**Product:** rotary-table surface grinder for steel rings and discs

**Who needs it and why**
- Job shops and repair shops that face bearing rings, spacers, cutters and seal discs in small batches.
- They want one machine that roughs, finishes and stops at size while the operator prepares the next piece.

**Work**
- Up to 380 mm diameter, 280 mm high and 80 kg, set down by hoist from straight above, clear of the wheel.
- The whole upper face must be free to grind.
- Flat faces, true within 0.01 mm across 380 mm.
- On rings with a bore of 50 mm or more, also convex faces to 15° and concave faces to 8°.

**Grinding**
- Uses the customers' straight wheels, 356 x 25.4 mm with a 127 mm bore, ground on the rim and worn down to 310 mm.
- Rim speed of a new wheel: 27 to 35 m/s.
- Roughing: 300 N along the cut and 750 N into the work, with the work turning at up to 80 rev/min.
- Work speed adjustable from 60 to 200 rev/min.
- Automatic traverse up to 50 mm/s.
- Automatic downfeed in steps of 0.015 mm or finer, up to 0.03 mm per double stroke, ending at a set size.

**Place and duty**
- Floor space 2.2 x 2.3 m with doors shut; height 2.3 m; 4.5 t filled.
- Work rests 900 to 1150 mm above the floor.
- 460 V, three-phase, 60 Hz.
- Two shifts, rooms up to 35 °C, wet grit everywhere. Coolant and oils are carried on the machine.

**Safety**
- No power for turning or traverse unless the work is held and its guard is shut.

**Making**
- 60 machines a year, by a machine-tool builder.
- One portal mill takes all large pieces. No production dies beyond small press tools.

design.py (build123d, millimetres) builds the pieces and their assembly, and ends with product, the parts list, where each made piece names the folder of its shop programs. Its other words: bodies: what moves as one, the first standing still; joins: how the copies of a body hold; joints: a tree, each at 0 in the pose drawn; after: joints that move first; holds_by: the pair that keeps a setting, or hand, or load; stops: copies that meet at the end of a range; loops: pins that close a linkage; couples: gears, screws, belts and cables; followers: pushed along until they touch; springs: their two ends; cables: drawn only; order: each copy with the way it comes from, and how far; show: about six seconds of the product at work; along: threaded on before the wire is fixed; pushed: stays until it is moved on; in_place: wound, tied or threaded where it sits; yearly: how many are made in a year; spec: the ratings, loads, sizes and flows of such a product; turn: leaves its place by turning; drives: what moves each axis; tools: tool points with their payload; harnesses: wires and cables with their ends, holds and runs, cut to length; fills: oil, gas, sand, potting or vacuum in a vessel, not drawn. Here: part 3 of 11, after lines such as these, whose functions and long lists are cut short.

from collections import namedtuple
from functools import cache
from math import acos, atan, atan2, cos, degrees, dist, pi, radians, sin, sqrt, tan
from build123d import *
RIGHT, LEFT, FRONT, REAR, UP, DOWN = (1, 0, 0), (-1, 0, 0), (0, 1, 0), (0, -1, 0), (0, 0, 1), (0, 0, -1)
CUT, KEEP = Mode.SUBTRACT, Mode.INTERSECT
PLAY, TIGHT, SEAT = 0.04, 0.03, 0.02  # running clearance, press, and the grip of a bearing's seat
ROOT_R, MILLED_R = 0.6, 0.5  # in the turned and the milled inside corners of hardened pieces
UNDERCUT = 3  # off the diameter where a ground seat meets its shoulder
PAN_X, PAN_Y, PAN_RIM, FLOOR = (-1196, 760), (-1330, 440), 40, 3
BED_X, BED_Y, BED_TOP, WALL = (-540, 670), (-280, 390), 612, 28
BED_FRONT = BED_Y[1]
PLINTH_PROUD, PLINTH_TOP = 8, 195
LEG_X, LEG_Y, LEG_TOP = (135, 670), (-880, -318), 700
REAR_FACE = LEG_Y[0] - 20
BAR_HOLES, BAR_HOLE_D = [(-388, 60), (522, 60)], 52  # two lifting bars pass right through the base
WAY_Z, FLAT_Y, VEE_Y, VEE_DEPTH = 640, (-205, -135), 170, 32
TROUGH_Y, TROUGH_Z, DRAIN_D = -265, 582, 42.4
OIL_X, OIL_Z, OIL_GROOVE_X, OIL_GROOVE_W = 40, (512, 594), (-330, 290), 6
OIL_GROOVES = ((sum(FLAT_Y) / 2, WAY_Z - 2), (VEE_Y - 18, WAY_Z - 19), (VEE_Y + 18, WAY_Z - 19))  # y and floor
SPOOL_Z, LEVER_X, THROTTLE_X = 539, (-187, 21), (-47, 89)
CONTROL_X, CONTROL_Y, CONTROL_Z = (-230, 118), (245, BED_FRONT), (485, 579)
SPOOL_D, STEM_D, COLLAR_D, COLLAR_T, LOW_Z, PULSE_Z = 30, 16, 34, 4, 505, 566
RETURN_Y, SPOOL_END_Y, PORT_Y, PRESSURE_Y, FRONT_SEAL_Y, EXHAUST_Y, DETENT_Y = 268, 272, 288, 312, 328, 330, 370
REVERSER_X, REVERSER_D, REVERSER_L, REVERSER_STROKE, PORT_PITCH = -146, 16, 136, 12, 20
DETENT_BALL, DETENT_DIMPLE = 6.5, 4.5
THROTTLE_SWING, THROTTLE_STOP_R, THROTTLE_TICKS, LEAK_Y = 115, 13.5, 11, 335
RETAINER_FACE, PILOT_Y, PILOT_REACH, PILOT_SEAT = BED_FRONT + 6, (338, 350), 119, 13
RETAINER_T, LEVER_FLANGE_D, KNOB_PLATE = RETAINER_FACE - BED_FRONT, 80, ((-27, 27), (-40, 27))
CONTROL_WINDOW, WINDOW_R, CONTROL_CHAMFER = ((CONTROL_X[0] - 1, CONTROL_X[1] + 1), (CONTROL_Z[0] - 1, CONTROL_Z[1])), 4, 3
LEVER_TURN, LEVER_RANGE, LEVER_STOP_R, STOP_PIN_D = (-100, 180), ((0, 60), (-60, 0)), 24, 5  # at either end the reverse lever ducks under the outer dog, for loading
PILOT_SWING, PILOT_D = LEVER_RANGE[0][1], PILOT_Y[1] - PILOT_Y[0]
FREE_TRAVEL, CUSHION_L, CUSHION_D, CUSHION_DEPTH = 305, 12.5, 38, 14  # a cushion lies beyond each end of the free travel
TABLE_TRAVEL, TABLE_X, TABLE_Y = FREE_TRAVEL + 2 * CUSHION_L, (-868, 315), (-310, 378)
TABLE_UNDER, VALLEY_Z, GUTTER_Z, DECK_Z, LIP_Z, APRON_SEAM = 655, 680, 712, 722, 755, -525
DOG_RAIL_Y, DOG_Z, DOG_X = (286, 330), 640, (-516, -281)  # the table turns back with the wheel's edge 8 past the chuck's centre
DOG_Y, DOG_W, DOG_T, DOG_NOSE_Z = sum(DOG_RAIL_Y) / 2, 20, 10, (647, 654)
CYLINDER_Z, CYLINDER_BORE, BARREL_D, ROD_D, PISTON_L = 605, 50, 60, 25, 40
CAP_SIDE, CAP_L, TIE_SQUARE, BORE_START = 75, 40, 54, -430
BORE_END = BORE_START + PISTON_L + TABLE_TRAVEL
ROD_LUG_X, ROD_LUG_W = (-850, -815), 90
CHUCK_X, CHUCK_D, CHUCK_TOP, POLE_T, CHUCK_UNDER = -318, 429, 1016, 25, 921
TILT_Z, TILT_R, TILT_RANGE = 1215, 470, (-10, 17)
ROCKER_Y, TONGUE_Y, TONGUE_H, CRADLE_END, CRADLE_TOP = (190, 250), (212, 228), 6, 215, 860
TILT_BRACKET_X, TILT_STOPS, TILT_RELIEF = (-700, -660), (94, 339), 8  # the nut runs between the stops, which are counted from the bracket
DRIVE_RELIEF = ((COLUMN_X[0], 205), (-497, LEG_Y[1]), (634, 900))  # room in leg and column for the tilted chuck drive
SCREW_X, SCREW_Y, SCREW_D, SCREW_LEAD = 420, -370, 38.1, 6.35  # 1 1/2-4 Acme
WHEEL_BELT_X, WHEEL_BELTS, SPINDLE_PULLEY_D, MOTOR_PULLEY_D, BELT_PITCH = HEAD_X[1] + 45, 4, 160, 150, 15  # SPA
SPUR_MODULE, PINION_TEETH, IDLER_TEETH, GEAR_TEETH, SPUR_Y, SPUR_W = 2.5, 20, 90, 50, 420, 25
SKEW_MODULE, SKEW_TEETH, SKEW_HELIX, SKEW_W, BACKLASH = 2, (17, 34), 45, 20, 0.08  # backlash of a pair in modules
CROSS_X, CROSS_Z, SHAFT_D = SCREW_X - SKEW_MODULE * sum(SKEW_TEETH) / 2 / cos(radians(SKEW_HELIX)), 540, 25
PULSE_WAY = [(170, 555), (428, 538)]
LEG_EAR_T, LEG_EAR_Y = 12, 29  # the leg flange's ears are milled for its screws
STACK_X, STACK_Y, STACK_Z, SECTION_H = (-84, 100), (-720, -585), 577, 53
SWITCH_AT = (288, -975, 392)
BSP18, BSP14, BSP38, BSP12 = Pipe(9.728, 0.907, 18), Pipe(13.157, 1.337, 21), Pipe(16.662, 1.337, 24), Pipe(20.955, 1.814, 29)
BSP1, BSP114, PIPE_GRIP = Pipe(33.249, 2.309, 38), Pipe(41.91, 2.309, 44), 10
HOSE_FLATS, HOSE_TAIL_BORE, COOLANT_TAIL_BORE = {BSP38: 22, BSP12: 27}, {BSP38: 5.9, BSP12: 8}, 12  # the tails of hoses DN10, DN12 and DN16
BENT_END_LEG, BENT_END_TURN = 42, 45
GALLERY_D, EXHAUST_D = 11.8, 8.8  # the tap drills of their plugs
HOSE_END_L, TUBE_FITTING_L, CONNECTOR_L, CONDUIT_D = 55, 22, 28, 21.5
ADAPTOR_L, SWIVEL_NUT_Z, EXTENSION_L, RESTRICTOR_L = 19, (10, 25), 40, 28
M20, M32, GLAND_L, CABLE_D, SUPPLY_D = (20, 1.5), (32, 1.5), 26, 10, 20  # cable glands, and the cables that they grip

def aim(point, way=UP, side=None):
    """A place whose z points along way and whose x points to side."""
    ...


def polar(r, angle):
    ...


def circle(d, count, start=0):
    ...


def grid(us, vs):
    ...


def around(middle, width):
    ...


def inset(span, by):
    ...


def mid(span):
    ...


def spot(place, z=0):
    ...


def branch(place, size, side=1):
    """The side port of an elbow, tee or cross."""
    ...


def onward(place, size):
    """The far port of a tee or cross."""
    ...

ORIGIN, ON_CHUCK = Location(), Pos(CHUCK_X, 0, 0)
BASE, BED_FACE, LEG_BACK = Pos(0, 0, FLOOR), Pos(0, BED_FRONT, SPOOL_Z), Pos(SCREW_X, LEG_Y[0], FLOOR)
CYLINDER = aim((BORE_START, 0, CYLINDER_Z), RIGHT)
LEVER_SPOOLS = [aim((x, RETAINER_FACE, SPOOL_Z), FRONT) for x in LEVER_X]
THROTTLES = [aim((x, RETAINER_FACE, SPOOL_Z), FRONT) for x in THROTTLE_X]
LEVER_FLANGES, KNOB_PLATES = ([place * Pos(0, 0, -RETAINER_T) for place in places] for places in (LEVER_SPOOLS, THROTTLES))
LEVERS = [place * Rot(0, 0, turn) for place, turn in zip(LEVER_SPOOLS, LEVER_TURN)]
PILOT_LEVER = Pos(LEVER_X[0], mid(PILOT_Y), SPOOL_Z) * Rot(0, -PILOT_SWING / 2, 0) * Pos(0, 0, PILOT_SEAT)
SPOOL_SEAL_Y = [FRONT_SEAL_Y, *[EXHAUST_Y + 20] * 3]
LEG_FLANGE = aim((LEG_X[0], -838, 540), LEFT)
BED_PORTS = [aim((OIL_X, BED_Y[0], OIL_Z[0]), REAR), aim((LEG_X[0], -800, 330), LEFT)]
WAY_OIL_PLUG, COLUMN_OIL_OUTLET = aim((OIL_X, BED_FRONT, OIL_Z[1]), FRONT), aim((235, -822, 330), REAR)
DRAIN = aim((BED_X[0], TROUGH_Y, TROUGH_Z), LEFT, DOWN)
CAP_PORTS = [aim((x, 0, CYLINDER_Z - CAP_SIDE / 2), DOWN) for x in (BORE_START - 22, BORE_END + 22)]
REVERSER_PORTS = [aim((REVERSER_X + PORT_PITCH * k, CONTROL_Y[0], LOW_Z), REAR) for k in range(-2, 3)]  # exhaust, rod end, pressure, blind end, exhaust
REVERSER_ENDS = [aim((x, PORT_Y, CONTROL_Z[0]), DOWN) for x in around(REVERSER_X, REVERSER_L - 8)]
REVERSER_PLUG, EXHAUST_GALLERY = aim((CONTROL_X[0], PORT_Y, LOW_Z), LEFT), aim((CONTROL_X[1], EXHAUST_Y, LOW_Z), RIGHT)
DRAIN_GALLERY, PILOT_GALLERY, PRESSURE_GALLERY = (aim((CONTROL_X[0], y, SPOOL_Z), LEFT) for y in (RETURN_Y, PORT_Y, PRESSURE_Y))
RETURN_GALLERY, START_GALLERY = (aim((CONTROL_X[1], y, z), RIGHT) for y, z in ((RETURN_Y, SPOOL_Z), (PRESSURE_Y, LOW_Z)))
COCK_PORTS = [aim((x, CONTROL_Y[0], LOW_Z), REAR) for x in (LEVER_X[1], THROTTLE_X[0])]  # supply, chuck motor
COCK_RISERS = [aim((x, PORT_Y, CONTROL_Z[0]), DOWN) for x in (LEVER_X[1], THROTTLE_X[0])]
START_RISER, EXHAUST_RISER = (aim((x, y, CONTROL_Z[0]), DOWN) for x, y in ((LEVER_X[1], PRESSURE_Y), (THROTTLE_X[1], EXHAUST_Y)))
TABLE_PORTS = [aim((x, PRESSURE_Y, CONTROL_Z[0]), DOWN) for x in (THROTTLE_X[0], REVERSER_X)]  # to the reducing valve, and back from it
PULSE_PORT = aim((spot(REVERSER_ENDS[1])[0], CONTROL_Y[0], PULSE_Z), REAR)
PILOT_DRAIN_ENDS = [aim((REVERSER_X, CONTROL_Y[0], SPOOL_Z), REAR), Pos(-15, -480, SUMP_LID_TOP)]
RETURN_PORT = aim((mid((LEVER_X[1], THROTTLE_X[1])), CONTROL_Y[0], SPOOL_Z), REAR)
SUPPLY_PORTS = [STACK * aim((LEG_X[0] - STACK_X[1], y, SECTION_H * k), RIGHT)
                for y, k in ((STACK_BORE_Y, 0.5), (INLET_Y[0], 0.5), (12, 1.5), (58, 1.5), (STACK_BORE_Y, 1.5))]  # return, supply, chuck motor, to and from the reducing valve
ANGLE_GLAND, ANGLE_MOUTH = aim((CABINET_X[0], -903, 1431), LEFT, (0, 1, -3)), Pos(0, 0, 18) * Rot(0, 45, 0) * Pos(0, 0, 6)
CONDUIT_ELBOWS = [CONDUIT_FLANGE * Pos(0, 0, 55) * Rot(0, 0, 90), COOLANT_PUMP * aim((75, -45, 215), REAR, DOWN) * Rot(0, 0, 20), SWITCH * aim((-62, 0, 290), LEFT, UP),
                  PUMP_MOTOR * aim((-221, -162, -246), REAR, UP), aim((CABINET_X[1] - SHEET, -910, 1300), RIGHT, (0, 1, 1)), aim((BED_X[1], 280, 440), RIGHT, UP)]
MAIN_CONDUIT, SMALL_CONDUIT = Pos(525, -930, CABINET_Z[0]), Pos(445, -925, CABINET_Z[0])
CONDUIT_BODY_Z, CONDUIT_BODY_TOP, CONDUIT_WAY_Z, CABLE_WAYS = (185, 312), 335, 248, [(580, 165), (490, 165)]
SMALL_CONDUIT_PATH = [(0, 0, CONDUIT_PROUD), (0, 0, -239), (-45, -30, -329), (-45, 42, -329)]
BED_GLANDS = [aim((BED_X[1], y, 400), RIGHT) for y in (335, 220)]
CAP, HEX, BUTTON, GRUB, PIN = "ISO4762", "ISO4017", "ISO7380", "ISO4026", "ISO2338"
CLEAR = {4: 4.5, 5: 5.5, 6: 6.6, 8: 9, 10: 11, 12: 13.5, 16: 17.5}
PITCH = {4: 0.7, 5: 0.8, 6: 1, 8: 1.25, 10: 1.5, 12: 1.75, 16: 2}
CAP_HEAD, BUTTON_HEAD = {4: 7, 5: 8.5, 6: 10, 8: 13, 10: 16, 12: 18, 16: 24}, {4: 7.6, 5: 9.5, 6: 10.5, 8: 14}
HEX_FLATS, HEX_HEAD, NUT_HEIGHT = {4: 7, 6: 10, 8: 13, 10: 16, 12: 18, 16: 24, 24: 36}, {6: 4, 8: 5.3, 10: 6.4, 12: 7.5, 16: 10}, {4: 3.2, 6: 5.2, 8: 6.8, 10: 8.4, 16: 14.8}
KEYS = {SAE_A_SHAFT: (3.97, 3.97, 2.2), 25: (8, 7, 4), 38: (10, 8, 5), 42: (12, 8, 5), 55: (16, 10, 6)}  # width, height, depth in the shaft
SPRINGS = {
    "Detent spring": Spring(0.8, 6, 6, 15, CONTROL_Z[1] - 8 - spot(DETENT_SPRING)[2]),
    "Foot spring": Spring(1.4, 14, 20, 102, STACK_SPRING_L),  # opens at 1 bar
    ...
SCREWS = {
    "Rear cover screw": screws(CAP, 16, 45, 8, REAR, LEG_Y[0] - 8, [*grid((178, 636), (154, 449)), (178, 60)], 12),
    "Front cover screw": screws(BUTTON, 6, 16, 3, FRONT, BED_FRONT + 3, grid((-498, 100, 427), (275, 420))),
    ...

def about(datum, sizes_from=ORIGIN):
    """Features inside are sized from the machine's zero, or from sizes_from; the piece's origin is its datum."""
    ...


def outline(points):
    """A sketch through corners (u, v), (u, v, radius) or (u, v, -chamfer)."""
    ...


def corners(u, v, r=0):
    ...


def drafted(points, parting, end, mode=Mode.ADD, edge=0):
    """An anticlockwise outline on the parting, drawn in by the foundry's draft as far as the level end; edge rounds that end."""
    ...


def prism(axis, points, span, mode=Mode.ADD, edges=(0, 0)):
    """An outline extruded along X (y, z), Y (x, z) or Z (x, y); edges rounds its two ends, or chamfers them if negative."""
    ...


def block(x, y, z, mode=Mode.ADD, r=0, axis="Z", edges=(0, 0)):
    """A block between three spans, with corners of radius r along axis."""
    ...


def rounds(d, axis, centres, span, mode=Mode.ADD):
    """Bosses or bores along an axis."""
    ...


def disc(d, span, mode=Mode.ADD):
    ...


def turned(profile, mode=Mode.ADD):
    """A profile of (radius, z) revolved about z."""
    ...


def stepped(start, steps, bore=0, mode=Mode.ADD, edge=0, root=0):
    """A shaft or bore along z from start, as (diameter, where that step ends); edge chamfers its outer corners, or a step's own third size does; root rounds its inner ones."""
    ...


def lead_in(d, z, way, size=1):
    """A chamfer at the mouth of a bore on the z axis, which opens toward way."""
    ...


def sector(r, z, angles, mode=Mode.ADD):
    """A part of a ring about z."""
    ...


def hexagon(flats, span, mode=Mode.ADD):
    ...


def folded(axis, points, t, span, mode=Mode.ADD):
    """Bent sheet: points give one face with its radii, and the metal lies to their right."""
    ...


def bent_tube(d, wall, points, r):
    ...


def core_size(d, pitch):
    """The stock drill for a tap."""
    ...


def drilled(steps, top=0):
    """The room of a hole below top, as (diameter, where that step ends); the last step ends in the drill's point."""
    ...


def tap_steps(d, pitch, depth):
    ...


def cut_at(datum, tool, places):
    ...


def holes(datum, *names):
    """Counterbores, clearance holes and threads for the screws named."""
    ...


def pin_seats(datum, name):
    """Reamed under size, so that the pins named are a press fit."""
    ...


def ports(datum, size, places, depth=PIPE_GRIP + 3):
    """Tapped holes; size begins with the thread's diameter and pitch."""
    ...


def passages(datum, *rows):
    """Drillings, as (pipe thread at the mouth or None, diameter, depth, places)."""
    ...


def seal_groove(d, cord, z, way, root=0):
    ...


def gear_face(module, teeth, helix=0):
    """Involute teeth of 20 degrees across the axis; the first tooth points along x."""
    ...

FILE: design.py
def spur_teeth(teeth):
    add(Solid.extrude(gear_face(SPUR_MODULE, teeth), (0, 0, SPUR_W)))


def skew_teeth(teeth, turn=0):
    """Left-hand helical teeth, so that the handwheel feeds down clockwise; centred on z = 0."""
    twist = -degrees(SKEW_W * sin(radians(SKEW_HELIX)) * 2 / SKEW_MODULE / teeth)
    face = gear_face(SKEW_MODULE, teeth, SKEW_HELIX).moved(Pos(0, 0, -SKEW_W / 2) * Rot(0, 0, turn - twist / 2))
    add(Solid.extrude_linear_with_rotation(face, (0, 0, -SKEW_W / 2), (0, 0, SKEW_W), twist))


def vee_section(r, over, under):
    """An SPA section, 11 wide at the pitch radius r, with flanks of 38 degrees."""
    top, bottom = 5.5 + over * tan(radians(19)), 5.5 - under * tan(radians(19))
    return [(r - under, -bottom), (r + over, -top), (r + over, top), (r - under, bottom)]


def vee_grooves(pitch_d, count, z=0):
    with Locations(*[(0, 0, z + BELT_PITCH * (k - (count - 1) / 2)) for k in range(count)]):
        turned(vee_section(pitch_d / 2, 3.5, 11), CUT)


# ---------------------------------------------------------------- Standard parts

@cache
def make_screw(kind, d, length):
    with BuildPart() as piece:
        if kind == PIN:
            disc(d, (0, length))
        elif kind == GRUB:
            disc(d, (-length, 0))
            hexagon(d / 2, (-d / 2, 0), CUT)
        elif kind == HEX:
            disc(d, (-length, 0))
            hexagon(HEX_FLATS[d], (0, HEX_HEAD[d]))
        elif kind == CAP:
            stepped(-length, [(d, 0), (CAP_HEAD[d], d)])
            hexagon(0.8 * d, (0.45 * d, d), CUT)
        else:
            r = BUTTON_HEAD[d] / 2
            turned([(0, -length), (d / 2, -length), (d / 2, 0), (r, 0), (r, 0.1 * d), (0.8 * r, 0.33 * d), (0.42 * r, 0.55 * d), (0, 0.55 * d)])
            hexagon(0.55 * d, (0.2 * d, d), CUT)
    return piece.part


def uses(*size):
    """For each screw of one kind, diameter and length: what it serves as, and its place."""
    return [(name, place) for name, row in SCREWS.items() if row[:3] == size for place in row.places]


def fastened(*size):
    return [place * make_screw(*size) for _, place in uses(*size)]


def placed(piece, places):
    return [place * piece for place in places]


def make_nut(d):
    with BuildPart() as piece:
        hexagon(HEX_FLATS[d], (0, NUT_HEIGHT[d]))
        disc(d, (0, NUT_HEIGHT[d]), CUT)
    return piece.part


def make_stud(d, length):
    with BuildPart() as piece:
        disc(d, (-length, 0))
    return piece.part


def make_ring(bore, d, width, edge=0):
    with BuildPart() as piece:
        stepped(0, [(d, width)], bore, edge=edge)
    return piece.part


def make_spring(name):
    wire, outer, _, _, fitted = SPRINGS[name]
    return make_ring(outer - 2 * wire, outer, fitted)


def make_lip_seal(shaft, d, width):
    """Its lip looks up."""
    r = shaft / 2
    with BuildPart() as piece:
        turned([(r + 1, 0), (d / 2, 0), (d / 2, width), (d / 2 - 1.2, width), (d / 2 - 1.2, 0.3 * width), (r + 2.2, 0.3 * width), (r + 1.8, 0.9 * width), (r + 0.8, 0.9 * width), (r - 0.2, 0.7 * width)])
    return piece.part


def make_tab_washer(thread, d):
    """One tab lies in the shaft's slot, and one is bent into the locknut's."""
    with BuildPart() as piece:
        stepped(-1.25, [(thread + 11, 0)], thread + 0.2)
        block((thread / 2 - 2.4, thread / 2 + 1), (-2.9, 2.9), (-1.25, 0))
        with PolarLocations(0, 13):
            block((thread / 2 + 4, d / 2), (-3, 3), (-1.25, 0))
        block((d / 2 - 1.25, d / 2), (-3, 3), (0, 7))
    return piece.part


def make_socket_plug(size):
    with BuildPart() as piece:
        disc(size.d, (-PIPE_GRIP, 0))
        hexagon(round(0.46 * size.d), (-6, 0), CUT)
    return piece.part


def make_inner_ring(bore, d, width):
    land, track = bore + 0.4 * (d - bore), bore + 0.7 * (d - bore)
    with BuildPart() as piece:
        stepped(0, [(land, 0.3 * width), (track, 0.7 * width), (land, width)], bore)
        for z, way in ((0, -1), (width, 1)):
            lead_in(bore, z, way)
    return piece.part


def make_outer_ring(bore, d, width):
    land, track = bore + 0.4 * (d - bore) + 0.1, bore + 0.7 * (d - bore) + 0.1
    with BuildPart() as piece:
        disc(d, (0, width))
        stepped(0, [(land, 0.3 * width - PLAY), (track, 0.7 * width + PLAY), (land, width)], mode=CUT)
    return piece.part


def make_o_ring(bore, cord):
    with BuildPart() as piece:
        Torus((bore + cord) / 2, cord / 2)
    return piece.part


def make_panel_nut(thread, flats):
    with BuildPart() as piece:
        hexagon(flats, (0, 5))
        disc(thread, (0, 5), CUT)
    return piece.part


def make_locknut(thread, d, width):
    with BuildPart() as piece:
        stepped(0, [(thread + 12, 2), (d, width)], thread)
        with PolarLocations(d / 2, 4):
            block((-3, 3), (-3.5, 3.5), (0, width), CUT)
    return piece.part


def make_key(d, length):
    width, height, depth = KEYS[d]
    with BuildPart() as piece:
        block((d / 2 - depth, d / 2 - depth + height), around(0, width), around(0, length), r=width / 2 - 0.01, axis="X", edges=[min(width / 20, ROOT_R)] * 2)
    return piece.part


def make_belt(d1, d2, centres):
    """An endless SPA belt round pulleys at the origin and along x."""
    wrap = degrees(acos((d1 - d2) / 2 / centres))
    a, b = Vector(polar(d1 / 2, wrap)), Vector(polar(d2 / 2, wrap)) + Vector(centres, 0)
    with BuildPart() as piece:
        with BuildLine() as path:
            ThreePointArc(a, (-d1 / 2, 0), (a.X, -a.Y))
            Line((a.X, -a.Y), (b.X, -b.Y))
            ThreePointArc((b.X, -b.Y), (centres + d2 / 2, 0), b)
            Line(b, a)
        sweep(outline(vee_section(d1 / 2, 2.75, 7.25)).face().moved(Rot(0, 0, wrap) * Plane.XZ.location), path.wire())
    return piece.part


def make_fitting(size, sides, through):
    """A street elbow, tee or cross: male below z = 0, with banded sockets."""
    body, band = size.d + 6, size.d + 11
    sockets = [branch(ORIGIN, size, side) for side in sides] + [onward(ORIGIN, size)] * through
    with BuildPart() as piece:
        stepped(-PIPE_GRIP, [(size.d, 2), (body - 1, size.reach)])
        with Locations((0, 0, size.reach)):
            Sphere(body / 2 + 1.5, rotation=(0, 0, 90))
        with Locations(*sockets):
            stepped(-size.reach + 5, [(body - 2, -7), (band, 0)])
            stepped(-size.reach, [(size.d - 6, -PIPE_GRIP - 3), (size.d, 0)], mode=CUT)
        disc(size.d - 5, (-PIPE_GRIP, size.reach + size.d / 2 - 2), CUT)
    return piece.part


def make_nipple(size, length):
    """A pipe with a male end below z = 0 and a hexagon socket on top."""
    with BuildPart() as piece:
        disc(size.d, (-PIPE_GRIP, length))
        hexagon(size.d + 7, (length - 18, length))
        stepped(-PIPE_GRIP, [(size.d - 7, length - PIPE_GRIP - 3), (size.d, length)], mode=CUT)
    return piece.part


def make_hose_adaptor(size, longer=0):
    """Screwed into the port first; the hose's swivel nut draws its cone into the other end."""
    end = longer + ADAPTOR_L
    with BuildPart() as piece:
        disc(size.d, (-PIPE_GRIP, end))
        hexagon(HOSE_FLATS[size], (0, longer + SWIVEL_NUT_Z[0] - 3))
        disc(size.d - 8, (-PIPE_GRIP, end), CUT)
        lead_in(size.d - 8, end, 1, 2)
    return piece.part


HOSE_MOUTH, BENT_MOUTH = Pos(0, 0, HOSE_END_L), Pos(0, 0, BENT_END_LEG) * Rot(0, BENT_END_TURN, 0) * Pos(0, 0, BENT_END_LEG)
FERRULE_L = HOSE_END_L - SWIVEL_NUT_Z[1] - 3


def swivel_nut(size, bore):
    """It turns on the cone, so it is tightened without twisting the hose."""
    seat = size.d / 2 - 4
    hexagon(HOSE_FLATS[size], SWIVEL_NUT_Z)
    disc(size.d, (0, ADAPTOR_L + 1), CUT)
    turned([(0, ADAPTOR_L - 2), (seat, ADAPTOR_L - 2), (seat + 3, ADAPTOR_L + 1), (0, ADAPTOR_L + 1)])
    disc(bore, (0, SWIVEL_NUT_Z[1]), CUT)


def make_hose_end(size, bore=None):
    bore = bore or HOSE_TAIL_BORE[size]
    with BuildPart() as piece:
        swivel_nut(size, bore)
        stepped(SWIVEL_NUT_Z[1], [(size.d - 3, HOSE_END_L - FERRULE_L), (size.d + 7, HOSE_END_L)], bore)
    return piece.part


def make_bent_hose_end():
    with BuildPart() as piece:
        swivel_nut(BSP12, COOLANT_TAIL_BORE)
        bent_tube(COOLANT_TAIL_BORE + 6, 3, [(0, 0, SWIVEL_NUT_Z[1]), (0, 0, BENT_END_LEG), spot(BENT_MOUTH, -FERRULE_L)], 25)
        with Locations(BENT_MOUTH):
            stepped(-FERRULE_L, [(BSP12.d + 7, 0)], COOLANT_TAIL_BORE)
    return piece.part


def make_tube_fitting():
    with BuildPart() as piece:
        disc(BSP18.d, (-PIPE_GRIP, 0))
        hexagon(14, (0, TUBE_FITTING_L))
        disc(4, (-PIPE_GRIP, TUBE_FITTING_L), CUT)
    return piece.part


def make_plug(size):
    with BuildPart() as piece:
        disc(size.d, (-PIPE_GRIP, 0))
        hexagon(size.d + 3, (0, 30))
    return piece.part


def make_connector():
    with BuildPart() as piece:
        turned([(8, -PIPE_GRIP), (BSP12.d / 2, -PIPE_GRIP), (BSP12.d / 2, 0), (14, 0), (14, CONNECTOR_L, 3), (8, CONNECTOR_L)])
        hexagon(30, (8, 19))
        stepped(0, [(16, 6), (CONDUIT_D, CONNECTOR_L)], mode=CUT)
    return piece.part


def make_angle_connector():
    with BuildPart() as piece:
        stepped(-PIPE_GRIP, [(BSP12.d, 0), (25, 18)])
        hexagon(30, (0, 7))
        with Locations((0, 0, 18)):
            Sphere(14.5, rotation=(0, 0, 90))
        with Locations(ANGLE_MOUTH):
            disc(27, (-4, CONNECTOR_L))
            stepped(-9, [(15, 6), (CONDUIT_D, CONNECTOR_L)], mode=CUT)
        disc(16, (-PIPE_GRIP, 21), CUT)
    return piece.part


def fluted_head(d, height):
    turned([(0, 0), (0.3 * d, 0), (0.3 * d, 0.55 * height), (d / 2, 0.55 * height), (d / 2, height, 3), (0, height)])
    rounds(d / 5, "Z", circle(1.1 * d, 8), (0, height), CUT)


def make_knob(d, height, thread, length=10):
    with BuildPart() as piece:
        fluted_head(d, height)
        disc(thread, (-length, 0))
    return piece.part


def make_cable_gland(thread, cable):
    with BuildPart() as piece:
        turned([(0, -PIPE_GRIP), (thread / 2, -PIPE_GRIP), (thread / 2, 10), (thread / 2 + 1.5, 10), (thread / 2 + 1.5, GLAND_L, 5), (0, GLAND_L)])
        for span in ((0, 5), (10, 18)):
            hexagon(thread + 4, span)
        stepped(-PIPE_GRIP, [(cable + 4, 10), (cable, GLAND_L)], mode=CUT)
    return piece.part


def make_tie_mount():
    """A saddle; the tie passes under its bridge."""
    with BuildPart() as piece:
        block((-18, 18), (-6, 6), (0, 5), r=3)
        block((-6, 6), (-6, 6), (5, 11))
        block((-3, 3), (-6, 6), (6, 9), CUT)
        rounds(CLEAR[4], "Z", grid((-12, 12), (0,)), (0, 5), CUT)
    return piece.part


# ---------------------------------------------------------------- Pan and base

def make_floor_pan():
    (x0, x1), (y0, y1) = inset(PAN_X, FLOOR), inset(PAN_Y, FLOOR)
    with BuildPart() as piece:
        folded("Y", [(x0, PAN_RIM), (x0, FLOOR, FLOOR), (x1, FLOOR, FLOOR), (x1, PAN_RIM)], FLOOR, inset(PAN_Y, 2 * FLOOR + 0.2))
        folded("X", [(y0, PAN_RIM), (y0, FLOOR, FLOOR), (y1, FLOOR, FLOOR), (y1, PAN_RIM)], FLOOR, inset(PAN_X, 2 * FLOOR + 0.2))
        # The rims meet at the corners, where they are seal-welded
        for y in zip(PAN_Y, (y0, y1)):
            block(PAN_X, y, (2 * FLOOR + 0.5, PAN_RIM))
        for x in zip(PAN_X, (x0, x1)):
            block(x, inset(PAN_Y, FLOOR + 0.3), (2 * FLOOR + 0.5, PAN_RIM))
    return piece.part


VEE_TIP, CYLINDER_SEAT, CYLINDER_TROUGH = WAY_Z - VEE_DEPTH, CYLINDER_Z - CAP_SIDE / 2, ((BED_X[0], BORE_END + 70), (-66, 66))
VEE = [(VEE_Y - VEE_DEPTH, WAY_Z), (VEE_Y - 3, VEE_TIP + 3), (VEE_Y - 3, VEE_TIP - 3), (VEE_Y + 3, VEE_TIP - 3), (VEE_Y + 3, VEE_TIP + 3), (VEE_Y + VEE_DEPTH, WAY_Z)]
PILOT_SLOT = (around(LEVER_X[0], 106), inset(PILOT_Y, -3))
CAST_VEE, SCREW_CORE, SCREW_BORES = VEE_DEPTH - 8, 30, [(38, CROSS_Z + 65), (42, LEG_TOP)]

def base_casting():
    (x0, x1), (y0, y1) = inset(BED_X, WALL), inset(BED_Y, WALL)
    rooms, floor, roof, low_roof = ((x0, -262), (-238, 135), (159, x1)), (100, 125), BED_TOP - 30, 540
    with BuildPart() as piece:
        with about(BASE):
            block(BED_X, BED_Y, (FLOOR, BED_TOP), r=25, edges=(0, 10))
            block(inset(BED_X, -PLINTH_PROUD), inset(BED_Y, -PLINTH_PROUD), (FLOOR, PLINTH_TOP), r=33, edges=(0, 7))
            block(LEG_X, (LEG_Y[1] - 30, y0 + 10), (FLOOR, BED_TOP - 12))
            block(LEG_X, LEG_Y, (FLOOR, LEG_TOP), r=12)
            block((BED_X[0], LEG_X[0] + 5), (-312, y0 + 10), (535, 606))
            # Flat and vee way
            block(inset(BED_X, 12), FLAT_Y, (roof, WAY_Z))
            block(inset(BED_X, 12), around(VEE_Y, 90), (roof, WAY_Z))
            prism("X", [(VEE_Y - CAST_VEE, WAY_Z), (VEE_Y, WAY_Z - CAST_VEE, 5), (VEE_Y + CAST_VEE, WAY_Z)], BED_X, CUT)
            # Cored rooms, open to the floor
            for room in rooms[:2]:
                prism("X", [(y0, floor[1], 15), (y1, floor[1], 15), (y1, roof), (95, roof, 15), (95, low_roof, 15), (-95, low_roof, 15), (-95, roof, 15), (-195, roof, 15), (-195, low_roof, 15), (y0, low_roof, 15)], room, CUT)
            block((CYLINDER_TROUGH[0][1] + WALL, rooms[1][1]), (-115, 115), (low_roof - 20, roof), CUT)
            block(rooms[2], (y0, y1), (floor[1], roof), CUT, 15)
            for room in rooms:
                block(room, around(mid(FLAT_Y), 32), around(roof, 40), CUT, 12, "X")
            block(inset(LEG_X, WALL), (LEG_Y[0] + WALL, BED_Y[0]), (floor[1], roof - 10), CUT, 15)
            block(inset(LEG_X, WALL), inset(LEG_Y, WALL), (floor[1], LEG_TOP - 35), CUT, 15)
            block((x0, x1), (y0, y1), (0, floor[0]), CUT, 15)
            block(inset(LEG_X, WALL), (LEG_Y[0] + WALL + 8, BED_Y[0] - 8), (0, floor[0]), CUT, 15)
            rounds(160, "Z", [*grid(map(mid, rooms), (55,)), (mid(LEG_X), mid(LEG_Y))], inset(floor, -1), CUT)
            rounds(180, "X", [(55, 320)], (x0 + 20, x1 - 20), CUT)
            block((LEG_X[0] + 12, DRIVE_RELIEF[0][1] + WALL), (DRIVE_RELIEF[1][0] - WALL, LEG_Y[1] - 12), (DRIVE_RELIEF[2][0] - WALL, LEG_TOP))
            block(*DRIVE_RELIEF, CUT)
            # Cylinder trough, and coolant trough with the boss of its drain
            rounds(54, "X", [(TROUGH_Y, TROUGH_Z)], (BED_X[0], BED_X[0] + 16))
            block(*CYLINDER_TROUGH, (CYLINDER_SEAT, WAY_Z), CUT)
            block((BED_X[0] + 16, LEG_X[0] - 10), around(TROUGH_Y, 74), (560, WAY_Z), CUT, 10)
            # Ways for the oil lines and cables
            rounds(32, "X", PULSE_WAY[:1], (LEG_X[0] - 1, LEG_X[0] + WALL + 1), CUT)
            rounds(140, "Y", [(260, 380)], (BED_Y[0] - 1, y0 + 1), CUT)
            rounds(60, "Y", CABLE_WAYS, (BED_Y[0] - 1, y0 + 1), CUT)
            block((LEG_X[0] + WALL, 300), inset(STACK_Y, -30), (600, LEG_TOP - 22), CUT, 15)
            rounds(40, "Z", [(260, -610)], (600, LEG_TOP), CUT)
            block(around(OIL_X, WALL), (y0 - 15, FLAT_Y[1]), (OIL_Z[0] - 18, BED_TOP - 5), r=10)
            block((LEG_X[0] + 15, 253), (-822, -782), around(330, 36), r=10, axis="Y")
            rounds(44, "Y", [spot(place)[::2] for place in SCREWS["Rear cover screw"].places], (LEG_Y[0] + 5, LEG_Y[0] + 50))
            # Toe arch, lifting-bar holes and service openings
            block((-339, 470), (y1 - 1, BED_FRONT + 10), (-40, 86), CUT, 30, "Y")
            rounds(BAR_HOLE_D, "Y", BAR_HOLES, (LEG_Y[0] - 1, BED_FRONT + 10), CUT)
            block(inset(CONTROL_X, 4), (y1 - 1, BED_FRONT), inset(CONTROL_Z, 4), CUT, 6, "Y")
            block((-210, 0), (y1 - 1, BED_FRONT), (260, 410), CUT, 25, "Y")
            block((505, 578), (y1 - 1, BED_FRONT), (225, 405), CUT, 20, "Y")
            block((-480, -280), (BED_Y[0] - 1, y0 + 1), (230, 490), CUT, 30, "Y")
            block((-220, 80), (BED_Y[0] - 1, y0 + 1), (230, 490), CUT, 30, "Y")
            block((215, 600), (LEG_Y[0], LEG_Y[0] + WALL + 1), (150, 625), CUT, 30, "Y")
            rounds(36, "X", [spot(LEG_FLANGE)[1:]], (LEG_X[0] - 1, LEG_X[0] + WALL + 20), CUT)  # a core hole
            # Bosses of the feed screw and the cross shaft
            rounds(76, "Z", [(SCREW_X, SCREW_Y)], (CROSS_Z + 25, LEG_TOP - 5))
            rounds(SCREW_CORE, "Z", [(SCREW_X, SCREW_Y)], (CROSS_Z, LEG_TOP), CUT)
            rounds(56, "Y", [(CROSS_X, CROSS_Z)], (-330, y0))
    return piece.part


def make_base():
    with BuildPart() as piece:
        add(base_casting())
        with about(BASE):
            prism("X", VEE, BED_X, CUT)
            for y, z in OIL_GROOVES:
                block(OIL_GROOVE_X, around(y, OIL_GROOVE_W), (z, WAY_Z), CUT, 2.5)
            block(*PILOT_SLOT, (CONTROL_Z[1], BED_TOP), CUT, 8)
            block(CONTROL_WINDOW[0], (BED_FRONT - WALL - 1, BED_FRONT), CONTROL_WINDOW[1], CUT, WINDOW_R, "Y")
            rounds(32, "Z", [spot(place)[:2] for place in CAP_PORTS], (530, CYLINDER_SEAT), CUT)
            rounds(36, "X", [spot(place)[1:] for place in SUPPLY_PORTS], (LEG_X[0], LEG_X[0] + WALL + 1), CUT)
            rounds(18, "Y", PULSE_WAY[1:], (BED_FRONT - WALL - 1, BED_FRONT), CUT)
            rounds(32, "Y", [(CROSS_X, CROSS_Z)], (-331, BED_FRONT), CUT)
        with about(BASE, Pos(SCREW_X, SCREW_Y, 0)):
            stepped(CROSS_Z, SCREW_BORES, mode=CUT)
        # Way oil rises to the flat way and crosses under the deck to both flanks of the vee
        feeds = [Pos(OIL_X, y, z) for y, z in OIL_GROOVES]
        passages(BASE, (BSP38, 8, mid(FLAT_Y) - BED_Y[0], BED_PORTS[:1]), (BSP18, 6, BED_FRONT - mid(FLAT_Y) + 4, [WAY_OIL_PLUG]),
                 (None, 5, OIL_GROOVES[0][1] - OIL_Z[0], feeds[:1]), (None, 5, OIL_GROOVES[1][1] - OIL_Z[1], feeds[1:]),
                 (BSP38, 8, 104, BED_PORTS[1:]), (BSP18, 5, 22, [COLUMN_OIL_OUTLET]))
        passages(BASE, (M20, 16, WALL + 1, BED_GLANDS), (BSP12, 16, WALL + 1, CONDUIT_ELBOWS[5:]))
        ports(BASE, BSP114, [DRAIN], 20)
        holes(BASE, "Rear cover screw", "Front cover screw", "Hatch screw", "Chart screw", "Hatch plate screw", "Control valve screw", "Cylinder screw", "Column screw",
              "Feed box screw", "End guard screw", "Station screw", "Subplate screw", "Leg flange screw")
        cut_at(BASE, Solid.make_cylinder((12 - SEAT) / 2, 30, Plane.XY.offset(-3)), SCREWS["Column dowel"].places)
    return piece.part


def rear_cover_casting():
    with BuildPart() as piece, about(LEG_BACK):
        block((150, 664), (REAR_FACE, LEG_Y[0]), (12, 662), r=14, axis="Y", edges=(5, 0))
        for z in ((188, 372), (376, 640)):
            block((225, 480), (REAR_FACE, REAR_FACE + 2), z, CUT, 8, "Y")
    return piece.part


def make_rear_cover():
    with BuildPart() as piece:
        add(rear_cover_casting())
        with about(LEG_BACK):
            rounds(BSP38.d, "Y", [SWITCH_AT[::2]], (REAR_FACE, LEG_Y[0]), CUT)
            rounds(BAR_HOLE_D, "Y", BAR_HOLES[1:], (REAR_FACE, LEG_Y[0]), CUT)
            rounds(21.5, "Y", [spot(SMALL_CONDUIT * Pos(SMALL_CONDUIT_PATH[-1]))[::2]], (REAR_FACE, LEG_Y[0]), CUT)
            rounds(36, "Y", [(spot(MAIN_CONDUIT)[0], CONDUIT_WAY_Z)], (REAR_FACE, LEG_Y[0]), CUT)
        holes(LEG_BACK, "Rear cover screw", "Conduit body screw")
    return piece.part


def make_face_plate(x, z, under, t, r, *screw_names):
    """A flat plate on the bed's front."""
    with BuildPart() as piece:
        with about(BED_FACE):
            block(x, (BED_FRONT + under, BED_FRONT + under + t), z, r=r, axis="Y")
        holes(BED_FACE, *screw_names)
    return piece.part


def make_front_cover():
    return make_face_plate((-514, 442), (203, 459), 0, 3, 22, "Front cover screw", "Chart screw")


LEGEND_PLATES = [aim((x, RETAINER_FACE, SPOOL_Z + 29), FRONT) for x in THROTTLE_X]
LEGEND_T = 1


def make_label(width, height):
    with BuildPart() as piece:
        block(around(0, width), around(0, height), (0, LEGEND_T), r=2)
    return piece.part


def make_legend_plate():
    return make_label(52, 18)


def make_chart_plate():
    return make_face_plate((-357, 38), (230, 439), 3, 1, 10, "Chart screw")


def make_hatch():
    return make_face_plate((445, 628), (203, 434), 0, 3, 20, "Hatch screw", "Hatch plate screw")


def make_hatch_plate():
    return make_face_plate((483, 599), (292, 430), 3, 2, 8, "Hatch plate screw")


THROTTLE_MARK = (-26, -18)


def make_lever_flange():
    """It keeps the lever's spool in the valve, and carries its stop pin."""
    with BuildPart() as piece:
        stepped(0, [(LEVER_FLANGE_D, RETAINER_T)], STEM_D + 0.5)
        holes(LEVER_FLANGES[0], "Lever flange screw")
        pin_seats(LEVER_FLANGES[0], "Lever stop pin")
    return piece.part


def make_knob_plate():
    """It keeps the throttle in the valve, and carries its stop pin and its mark."""
    with BuildPart() as piece:
        block(*KNOB_PLATE, (0, RETAINER_T), r=3)
        disc(STEM_D + 0.5, (0, RETAINER_T), CUT)
        block(THROTTLE_MARK, around(0, 0.3), (RETAINER_T - 0.3, RETAINER_T), CUT)
        holes(KNOB_PLATES[0], "Knob plate screw")
        pin_seats(KNOB_PLATES[0], "Throttle stop pin")
    return piece.part


PILOT_WINDOW = (around(LEVER_X[0], 66), inset(PILOT_Y, -1), (SPOOL_Z + 6, CONTROL_Z[1]))
REVERSER_BORE_L, SPOOL_LEAD_IN = PIPE_GRIP + REVERSER_L + REVERSER_STROKE, 0.8
SPOOL_MOUTH_Y = [PILOT_Y[0] - 2, *[BED_FRONT - COLLAR_T] * 3]  # up to its mouth the pilot's bore is wider, so that the seal clears detent and window
SPOOL_SIZES = Pos(0, 0, -RETAINER_FACE)  # along a rotary spool, sizes are the machine's y


def make_control_valve():
    """It hangs in a window of the bed, flush with its front. The start cock feeds the chuck throttle and, by way of the reducing valve, the pilot and the reversing spool.
    The table's exhaust leaves through its throttle, and the pilot's by a drain of its own"""
    (x0, x1), y0, z0, spools = CONTROL_X, CONTROL_Y[0], CONTROL_Z[0], grid((*LEVER_X, *THROTTLE_X), (SPOOL_Z,))
    with BuildPart() as piece:
        with about(BED_FACE):
            block(CONTROL_X, CONTROL_Y, CONTROL_Z, r=-CONTROL_CHAMFER, axis="Y")
            rounds(SPOOL_D, "Y", spools, CONTROL_Y, CUT)
            rounds(COLLAR_D + 1, "Y", spools, (BED_FRONT - COLLAR_T, BED_FRONT), CUT)
            for d, end in tap_steps(*BSP1[:2], PIPE_GRIP + 3):
                rounds(d, "Y", spools, (y0, y0 - end), CUT)
            rounds(SPOOL_D + 2, "Y", spools[:1], (SPOOL_MOUTH_Y[0], BED_FRONT), CUT)
            rounds(REVERSER_D, "X", [(PORT_Y, LOW_Z)], (x0, x0 + REVERSER_BORE_L), CUT)
            block(*PILOT_WINDOW, CUT, 6.5)
        for place, mouth in zip(LEVER_SPOOLS + THROTTLES, SPOOL_MOUTH_Y):
            with about(BED_FACE, place * SPOOL_SIZES):
                lead_in(SPOOL_D, mouth, 1, SPOOL_LEAD_IN)
        ports(BED_FACE, BSP12, [REVERSER_PLUG])
        passages(BED_FACE,
                 (BSP14, GALLERY_D, REVERSER_X + 6 - x0, [PRESSURE_GALLERY]),
                 (BSP18, EXHAUST_D, x1 - THROTTLE_X[0] + 10, [START_GALLERY]),
                 (BSP18, 8, REVERSER_X + 4 - x0, [DRAIN_GALLERY]),
                 (BSP18, EXHAUST_D, x1 - THROTTLE_X[0], [RETURN_GALLERY]),
                 (BSP18, 4, spot(REVERSER_ENDS[1])[0] - x0, [PILOT_GALLERY]),
                 (BSP18, EXHAUST_D, x1 - spot(REVERSER_PORTS[0])[0] + 5, [EXHAUST_GALLERY]))
        passages(BED_FACE,
                 (BSP12, 14, PORT_Y + 7 - y0, COCK_PORTS),
                 (BSP38, 10, RETURN_Y + 5 - y0, [RETURN_PORT]),
                 (BSP38, 8.5, PORT_Y - y0, REVERSER_PORTS[1::2]),
                 (BSP18, 8.5, EXHAUST_Y - y0, REVERSER_PORTS[::4]),
                 (BSP18, 8.5, PRESSURE_Y + 5 - y0, REVERSER_PORTS[2:3]),
                 (BSP18, 5, RETURN_Y - y0, PILOT_DRAIN_ENDS[:1]),
                 (BSP18, 5, PORT_Y - y0, [PULSE_PORT]))
        passages(BED_FACE,
                 (BSP14, GALLERY_D, SPOOL_Z - z0, COCK_RISERS[:1]),
                 (BSP14, 8, SPOOL_Z - z0, COCK_RISERS[1:]),
                 (BSP38, 8, SPOOL_Z - z0, TABLE_PORTS),
                 (BSP18, 8, SPOOL_Z - z0, [START_RISER, EXHAUST_RISER]),
                 (BSP18, 6, SPOOL_Z + 3 - z0, REVERSER_ENDS[:1]),
                 (BSP18, 6, PULSE_Z + 3 - z0, REVERSER_ENDS[1:]))
        cut_at(BED_FACE, drilled([(8, -11), (core_size(8, PITCH[8]), -30)]), SCREWS["Detent screw"].places)
        holes(BED_FACE, "Control valve screw", "Lever flange screw", "Knob plate screw")
    return piece.part


PILOT_SLOT_W, PILOT_SLOT_DEPTH, (PILOT_OUT, PILOT_IN) = 6, 2.5, around(-PILOT_SWING / 2, 38)  # the slots change over as the pilot lever passes the upright
PILOT_SLOTS = [(turn, (PORT_Y - 4, PRESSURE_Y - 3)) for turn in (180 + PILOT_IN, PILOT_OUT)] + [(turn, (RETURN_Y, PORT_Y + 4)) for turn in (PILOT_IN, 180 + PILOT_OUT)]
START_FLATS = [(turn, 6, (PORT_Y - 7, PRESSURE_Y)) for turn in (0, 180)]  # turn, depth, span; opposite, so that the oil doesn't press the spool aside
Throttle = namedtuple("Throttle", "port width slots")
CHUCK_THROTTLE, TABLE_THROTTLE = Throttle(PORT_Y, 4, (PORT_Y - 6, PRESSURE_Y)), Throttle(EXHAUST_Y, 2, (RETURN_Y, EXHAUST_Y + 12))
FEED_SLOT_TURNS, FEED_SLOT_DEPTH, GROOVE_ARC, GROOVE_THROW = (59, 239), 3.5, 125, 1.2
KNOB_BORE_END, HUB_BORE_END, STOP_SLOT_DEPTH = 19, 25, 4.5


def rotary_spool(stem, seal, fed=True, drained=False):
    """A collar under the knob plate keeps it in; the return gallery passes behind its end and, if it is fed, the pressure gallery round its neck.
    If it is drained, a groove and a bore keep the pump's pressure from its seal."""
    land = SPOOL_D - PLAY
    neck = [*zip((land, 17), around(PRESSURE_Y, 14))] * fed + [*zip((land, 24), around(LEAK_Y, 7))] * drained
    with Locations(SPOOL_SIZES):
        stepped(SPOOL_END_Y, [(land, SPOOL_END_Y + 3, 1), *neck,
                              (land, BED_FRONT - COLLAR_T - 3), (SPOOL_D - 3, BED_FRONT - COLLAR_T + 0.1), (COLLAR_D, BED_FRONT - 0.1), (STEM_D, RETAINER_FACE + stem, 1)], root=ROOT_R)
        turned(corners(((STEM_D - UNDERCUT) / 2, STEM_D / 2 + 2), (BED_FRONT - 0.1, BED_FRONT + 3), ROOT_R), CUT)
        seal_groove(SPOOL_D, 2.5, seal, -1, ROOT_R)
        if drained:
            rounds(4, "X", [(0, LEAK_Y)], around(0, SPOOL_D), CUT)
            passages(ORIGIN, (None, 7, LEAK_Y + 3 - SPOOL_END_Y, [aim((0, 0, SPOOL_END_Y), DOWN)]))


def metering_flat(turn, depth, span):
    """Uncovers the port below the spool as it turns."""
    with Locations(SPOOL_SIZES * Rot(0, 0, turn)):
        block((SPOOL_D / 2 - depth, SPOOL_D), around(0, SPOOL_D), span, CUT, MILLED_R, "Y")


def metering_grooves(port, width, slots):
    """From each of two opposite slots an eccentric groove runs out round the land; its depth at the port's edge sets the flow."""
    span = around(port, width)
    with BuildPart(mode=Mode.PRIVATE) as groove:
        sector((SPOOL_D / 4, SPOOL_D), span, (0, GROOVE_ARC))
        rounds(SPOOL_D - 2 * GROOVE_THROW, "Z", [polar(GROOVE_THROW, GROOVE_ARC)], span, CUT)
    with Locations(*[SPOOL_SIZES * Rot(0, 0, turn) for turn in FEED_SLOT_TURNS]):
        block((SPOOL_D / 2 - FEED_SLOT_DEPTH, SPOOL_D), around(0, PILOT_SLOT_W), slots, CUT, PILOT_SLOT_W / 2 - 0.01, "X", (MILLED_R, 0))
        add(groove.part, mode=CUT)


def make_pilot_spool():
    """Its four slots put one end of the reversing spool to pressure and the other to return."""
    with BuildPart() as piece:
        rotary_spool(24, SPOOL_SEAL_Y[0])
        for turn, span in PILOT_SLOTS:
            with Locations(SPOOL_SIZES * Rot(0, 0, turn)):
                block((SPOOL_D / 2 - PILOT_SLOT_DEPTH, SPOOL_D), around(0, PILOT_SLOT_W), span, CUT, PILOT_SLOT_W / 2 - 0.01, "X", (MILLED_R, 0))
        cut_at(LEVER_SPOOLS[0], drilled([(13, 0), *tap_steps(10, PITCH[10], 17)], 3), [PILOT_LEVER])
        passages(LEVER_SPOOLS[0], (None, DETENT_DIMPLE, 2, [Pos(LEVER_X[0], DETENT_Y, SPOOL_Z) * Rot(0, -turn, 0) * Pos(0, 0, SPOOL_D / 2) for turn in LEVER_RANGE[0]]))
        pin_seats(LEVER_SPOOLS[0], "Lever pin")
    return piece.part


def make_start_spool():
    with BuildPart() as piece:
        rotary_spool(24, SPOOL_SEAL_Y[1], drained=True)
        for flat in START_FLATS:
            metering_flat(*flat)
        pin_seats(LEVER_SPOOLS[1], "Lever pin")
    return piece.part


def make_chuck_throttle():
    with BuildPart() as piece:
        rotary_spool(18, SPOOL_SEAL_Y[2], drained=True)
        metering_grooves(*CHUCK_THROTTLE)
    return piece.part


def make_table_throttle():
    with BuildPart() as piece:
        rotary_spool(18, SPOOL_SEAL_Y[3], fed=False)
        metering_grooves(*TABLE_THROTTLE)
    return piece.part


def make_reversing_spool():
    """Three lands; the pegs at its ends stop it."""
    land, half, neck = REVERSER_D - PLAY, REVERSER_L / 2, around(PORT_PITCH, 30)
    with BuildPart() as piece:
        stepped(-half, [(8, 12 - half, 0.5), (land, -neck[1]), (10, -neck[0]), (land, neck[0]), (10, neck[1]), (land, half - 12), (8, half, 0.5)], root=ROOT_R)
    return piece.part


def make_detent_spring():
    return make_spring("Detent spring")


def make_ball(d):
    with BuildPart() as piece:
        Sphere(d / 2)
    return piece.part


KNOB_SKIRT_R, KNOB_SKIRT, KNOB_TICK_W, KNOB_STOP_TURNS = 19, 9, 1.5, (90, 90 + THROTTLE_SWING)
KNOB_TICK_TURNS = [180 + THROTTLE_SWING * k / (THROTTLE_TICKS - 1) for k in range(THROTTLE_TICKS)]
KNOB_FLUTE_D, KNOB_FLUTE_R, KNOB_FLUTE_TURNS, KNOB_FLUTE_Z = 6, 15.5, range(18, 360, 36), 13


def make_throttle_knob():
    """A pin in its plate runs in its slot, from shut to full speed; its ticks are read against a mark on the plate."""
    with BuildPart() as piece:
        turned([(0, 0.5), (KNOB_SKIRT_R, 0.5, -0.5), (KNOB_SKIRT_R, KNOB_SKIRT), (14, KNOB_SKIRT), (14, 28, 4), (0, 28)])
        rounds(KNOB_FLUTE_D, "Z", [polar(KNOB_FLUTE_R, turn) for turn in KNOB_FLUTE_TURNS], (KNOB_FLUTE_Z, 28), CUT)
        disc(STEM_D - TIGHT, (0, KNOB_BORE_END), CUT)
        lead_in(STEM_D - TIGHT, 0.5, -1, 0.5)
        with BuildSketch():
            SlotArc(Edge.make_three_point_arc(*[polar(THROTTLE_STOP_R, turn) for turn in (KNOB_STOP_TURNS[0], mid(KNOB_STOP_TURNS), KNOB_STOP_TURNS[1])]), STOP_PIN_D + 0.4)
        extrude(amount=STOP_SLOT_DEPTH, mode=CUT)
        rounds(KNOB_TICK_W, "Z", [polar(KNOB_SKIRT_R, turn) for turn in KNOB_TICK_TURNS], (0, KNOB_SKIRT), CUT)
    return piece.part


def stop_arc(k):
    ends = [90 - LEVER_TURN[k] - turn for turn in LEVER_RANGE[k][::-1]]
    return Edge.make_three_point_arc(*[polar(LEVER_STOP_R, turn) for turn in (ends[0], mid(ends), ends[1])])


def make_lever_hub(k):
    """A pin in the flange runs in its slot and ends the lever's swing."""
    with BuildPart() as piece:
        turned([(0, 0.5), (30, 0.5, -0.5), (30, 7), (23, 9), (23, 48, 8), (0, 48)])
        disc(STEM_D + PLAY, (0, HUB_BORE_END), CUT)
        lead_in(STEM_D + PLAY, 0.5, -1, 0.5)
        ports(ORIGIN, (10, PITCH[10]), [aim((23, 0, 35), RIGHT)], 19)
        with BuildSketch():
            SlotArc(stop_arc(k), STOP_PIN_D + 0.1)
        extrude(amount=STOP_SLOT_DEPTH, mode=CUT)
        holes(LEVERS[k], "Lever pin")
    return piece.part


def make_reverse_hub():
    return make_lever_hub(0)


def make_start_hub():
    return make_lever_hub(1)


def make_ball_handle(length):
    with BuildPart() as piece:
        stepped(-16, [(10, 0), (12, length)])
        with Locations((0, 0, length)):
            Sphere(19)
    return piece.part


def make_pilot_lever():
    """Screwed into the pilot spool, it rises through the bed to the table's dogs"""
    r, top = PILOT_D / 2, PILOT_REACH - PILOT_SEAT
    with BuildPart() as piece:
        turned([(0, -14), (5, -14, -1), (5, -3), (3.9, -3), (3.9, 0), (r, 0), (r, top, r - 0.5), (0, top)])
        rounds(4, "Y", [(0, 74)], (-r, r), CUT)  # for a tommy bar
    return piece.part


def leg_flange_casting(stock=0):
    with BuildPart() as piece:
        drafted([(0, -80, 16), (36, 0, 32), (0, 80, 16), (-36, 0, 32)], -stock, 14, edge=1.5)
        turned([(0, 13), (26, 13), (26, 14), (22, 14, 3), (20, 26, 4), (0, 26)])
    return piece.part


def make_leg_flange():
    """It shuts the core hole in the base's leg."""
    with BuildPart() as piece:
        add(leg_flange_casting())
        for side in (-1, 1):
            block((-40, 40), sorted((side * LEG_EAR_Y, side * 80)), (LEG_EAR_T, 20), CUT)
        holes(LEG_FLANGE, "Leg flange screw")
    return piece.part


def make_shaft_bush(bore, d, length):
    """ISO 2795, oil-soaked; it is sold with its bore over size, and pressing it in closes that to H7, as drawn."""
    with BuildPart() as piece:
        stepped(-length, [(d + 2 * TIGHT, 0)], bore, edge=0.5)
    return piece.part


OIL_WAY_W, OIL_WAY_R, BUSH_CLOSES = 4, 16.5, 0.05


def make_screw_bush():
    """Bored over size by what the press fit takes; its groove lets the screw's oil on to the gears"""
    with BuildPart() as piece:
        stepped(0, [(38 + 2 * TIGHT, 40)], 30 + BUSH_CLOSES, edge=0.5)
        block((0, OIL_WAY_R), around(0, OIL_WAY_W), (0, 40), CUT)
    return piece.part


# ---------------------------------------------------------------- Table cylinder; z runs from the rod end of its bore

BORE_L, ROD_SEAL_Z, ROD_WIPER = BORE_END - BORE_START, -30, (ROD_D, 33, 5)
CAP_SEALS = [CYLINDER * Pos(0, 0, z) for z in (-4, BORE_L + 4)]
TIE_AT = grid(around(0, TIE_SQUARE), around(0, TIE_SQUARE))


def cap_block(span):
    """A square head on a foot."""
    half, foot = CAP_SIDE / 2, 16 - CAP_SIDE / 2
    prism("Z", [(-62, -half), (62, -half), (62, foot), (half, foot, 6.2), (half, half), (-half, half), (-half, foot, 6.2), (-62, foot)], span)


def cylinder_cap(span, spigot, port):
    z, way = spot(CYLINDER.inverse() * port)[2], 1 if spigot[1] > spigot[0] else -1
    cap_block(span)
    turned([(0, spigot[0]), ((CYLINDER_BORE - PLAY) / 2, spigot[0]), ((CYLINDER_BORE - PLAY) / 2, spigot[1], -0.5), (0, spigot[1])])
    seal_groove(CYLINDER_BORE, 3, mid(spigot), -1)
    floor = spigot[1] - way * CUSHION_DEPTH
    disc(CUSHION_D, (floor, spigot[1]), CUT)
    passages(CYLINDER, (BSP38, 8, 20, [port]), (None, 5, abs(floor - z), [CYLINDER * aim((0, -16.2, floor), (0, 0, way))]))
    holes(CYLINDER, "Cylinder screw")


def make_rod_cap():
    with BuildPart() as piece:
        cylinder_cap((-CAP_L, -8), (-8, 0), CAP_PORTS[0])
        stepped(-CAP_L, [(ROD_WIPER[1], ROD_WIPER[2] - CAP_L), (ROD_D, 0)], mode=CUT)
        seal_groove(ROD_D, 3, ROD_SEAL_Z, 1)
        rounds(CLEAR[8], "Z", TIE_AT, (-CAP_L, 0), CUT)
    return piece.part


def make_blind_cap():
    with BuildPart() as piece:
        cylinder_cap((BORE_L + 8, BORE_L + CAP_L), (BORE_L + 8, BORE_L), CAP_PORTS[1])
        ports(ORIGIN, (8, PITCH[8]), [aim((*at, BORE_L + 8), DOWN) for at in TIE_AT], 22)
    return piece.part


def make_barrel():
    return make_ring(CYLINDER_BORE, BARREL_D, BORE_L + 16, 1)


def make_piston():
    """At each end a spear enters the cap and covers the port; the oil that is left escapes round it and brakes the table to 10 mm/s."""
    spear = CUSHION_D - 2 * PLAY
    with BuildPart() as piece:
        stepped(-CUSHION_L, [(spear, 0, 2), (CYLINDER_BORE - PLAY, PISTON_L, 1), (spear, PISTON_L + CUSHION_L, 2)], 16)
        disc(18, (PISTON_L / 2 + 4, PISTON_L + CUSHION_L), CUT)
        seal_groove(CYLINDER_BORE, 3, PISTON_L / 2, -1)
    return piece.part


def make_piston_rod():
    lug = [x - BORE_START for x in ROD_LUG_X]
    with BuildPart() as piece:
        stepped(lug[0] - 20, [(16, lug[0] + 6), (13, lug[0] + 11), (16, lug[1]), (ROD_D - PLAY, -CUSHION_L), (13, 5 - CUSHION_L), (16, 32 - CUSHION_L)], edge=1.2)
    return piece.part


# ---------------------------------------------------------------- Table

def tilt_arc(r, span, mode=Mode.ADD, x=0):
    rounds(2 * r, "Y", [(x, TILT_Z)], span, mode)


TABLE_WAYS, CHEEK_X, CHEEK_FACE, CHEEK_TOP = (-680, TABLE_X[1]), (TILT_BRACKET_X[1], CHUCK_X + CRADLE_END), ROCKER_Y[1] - 0.5, 815
DOG_SLOT = [(DOG_Y + side * y, DOG_Z + z) for side in (1, -1) for y, z in ((5, -1), (5, 10), (8.5, 10), (8.5, 17.5))[::side]]  # T-slot 10
TABLE_OUTLET = (-506, -386), around(-276, 32)
TABLE_EYES = [Pos(-715, -100, VALLEY_Z), Pos(155, -150, DECK_Z), Pos(155, 150, DECK_Z)]
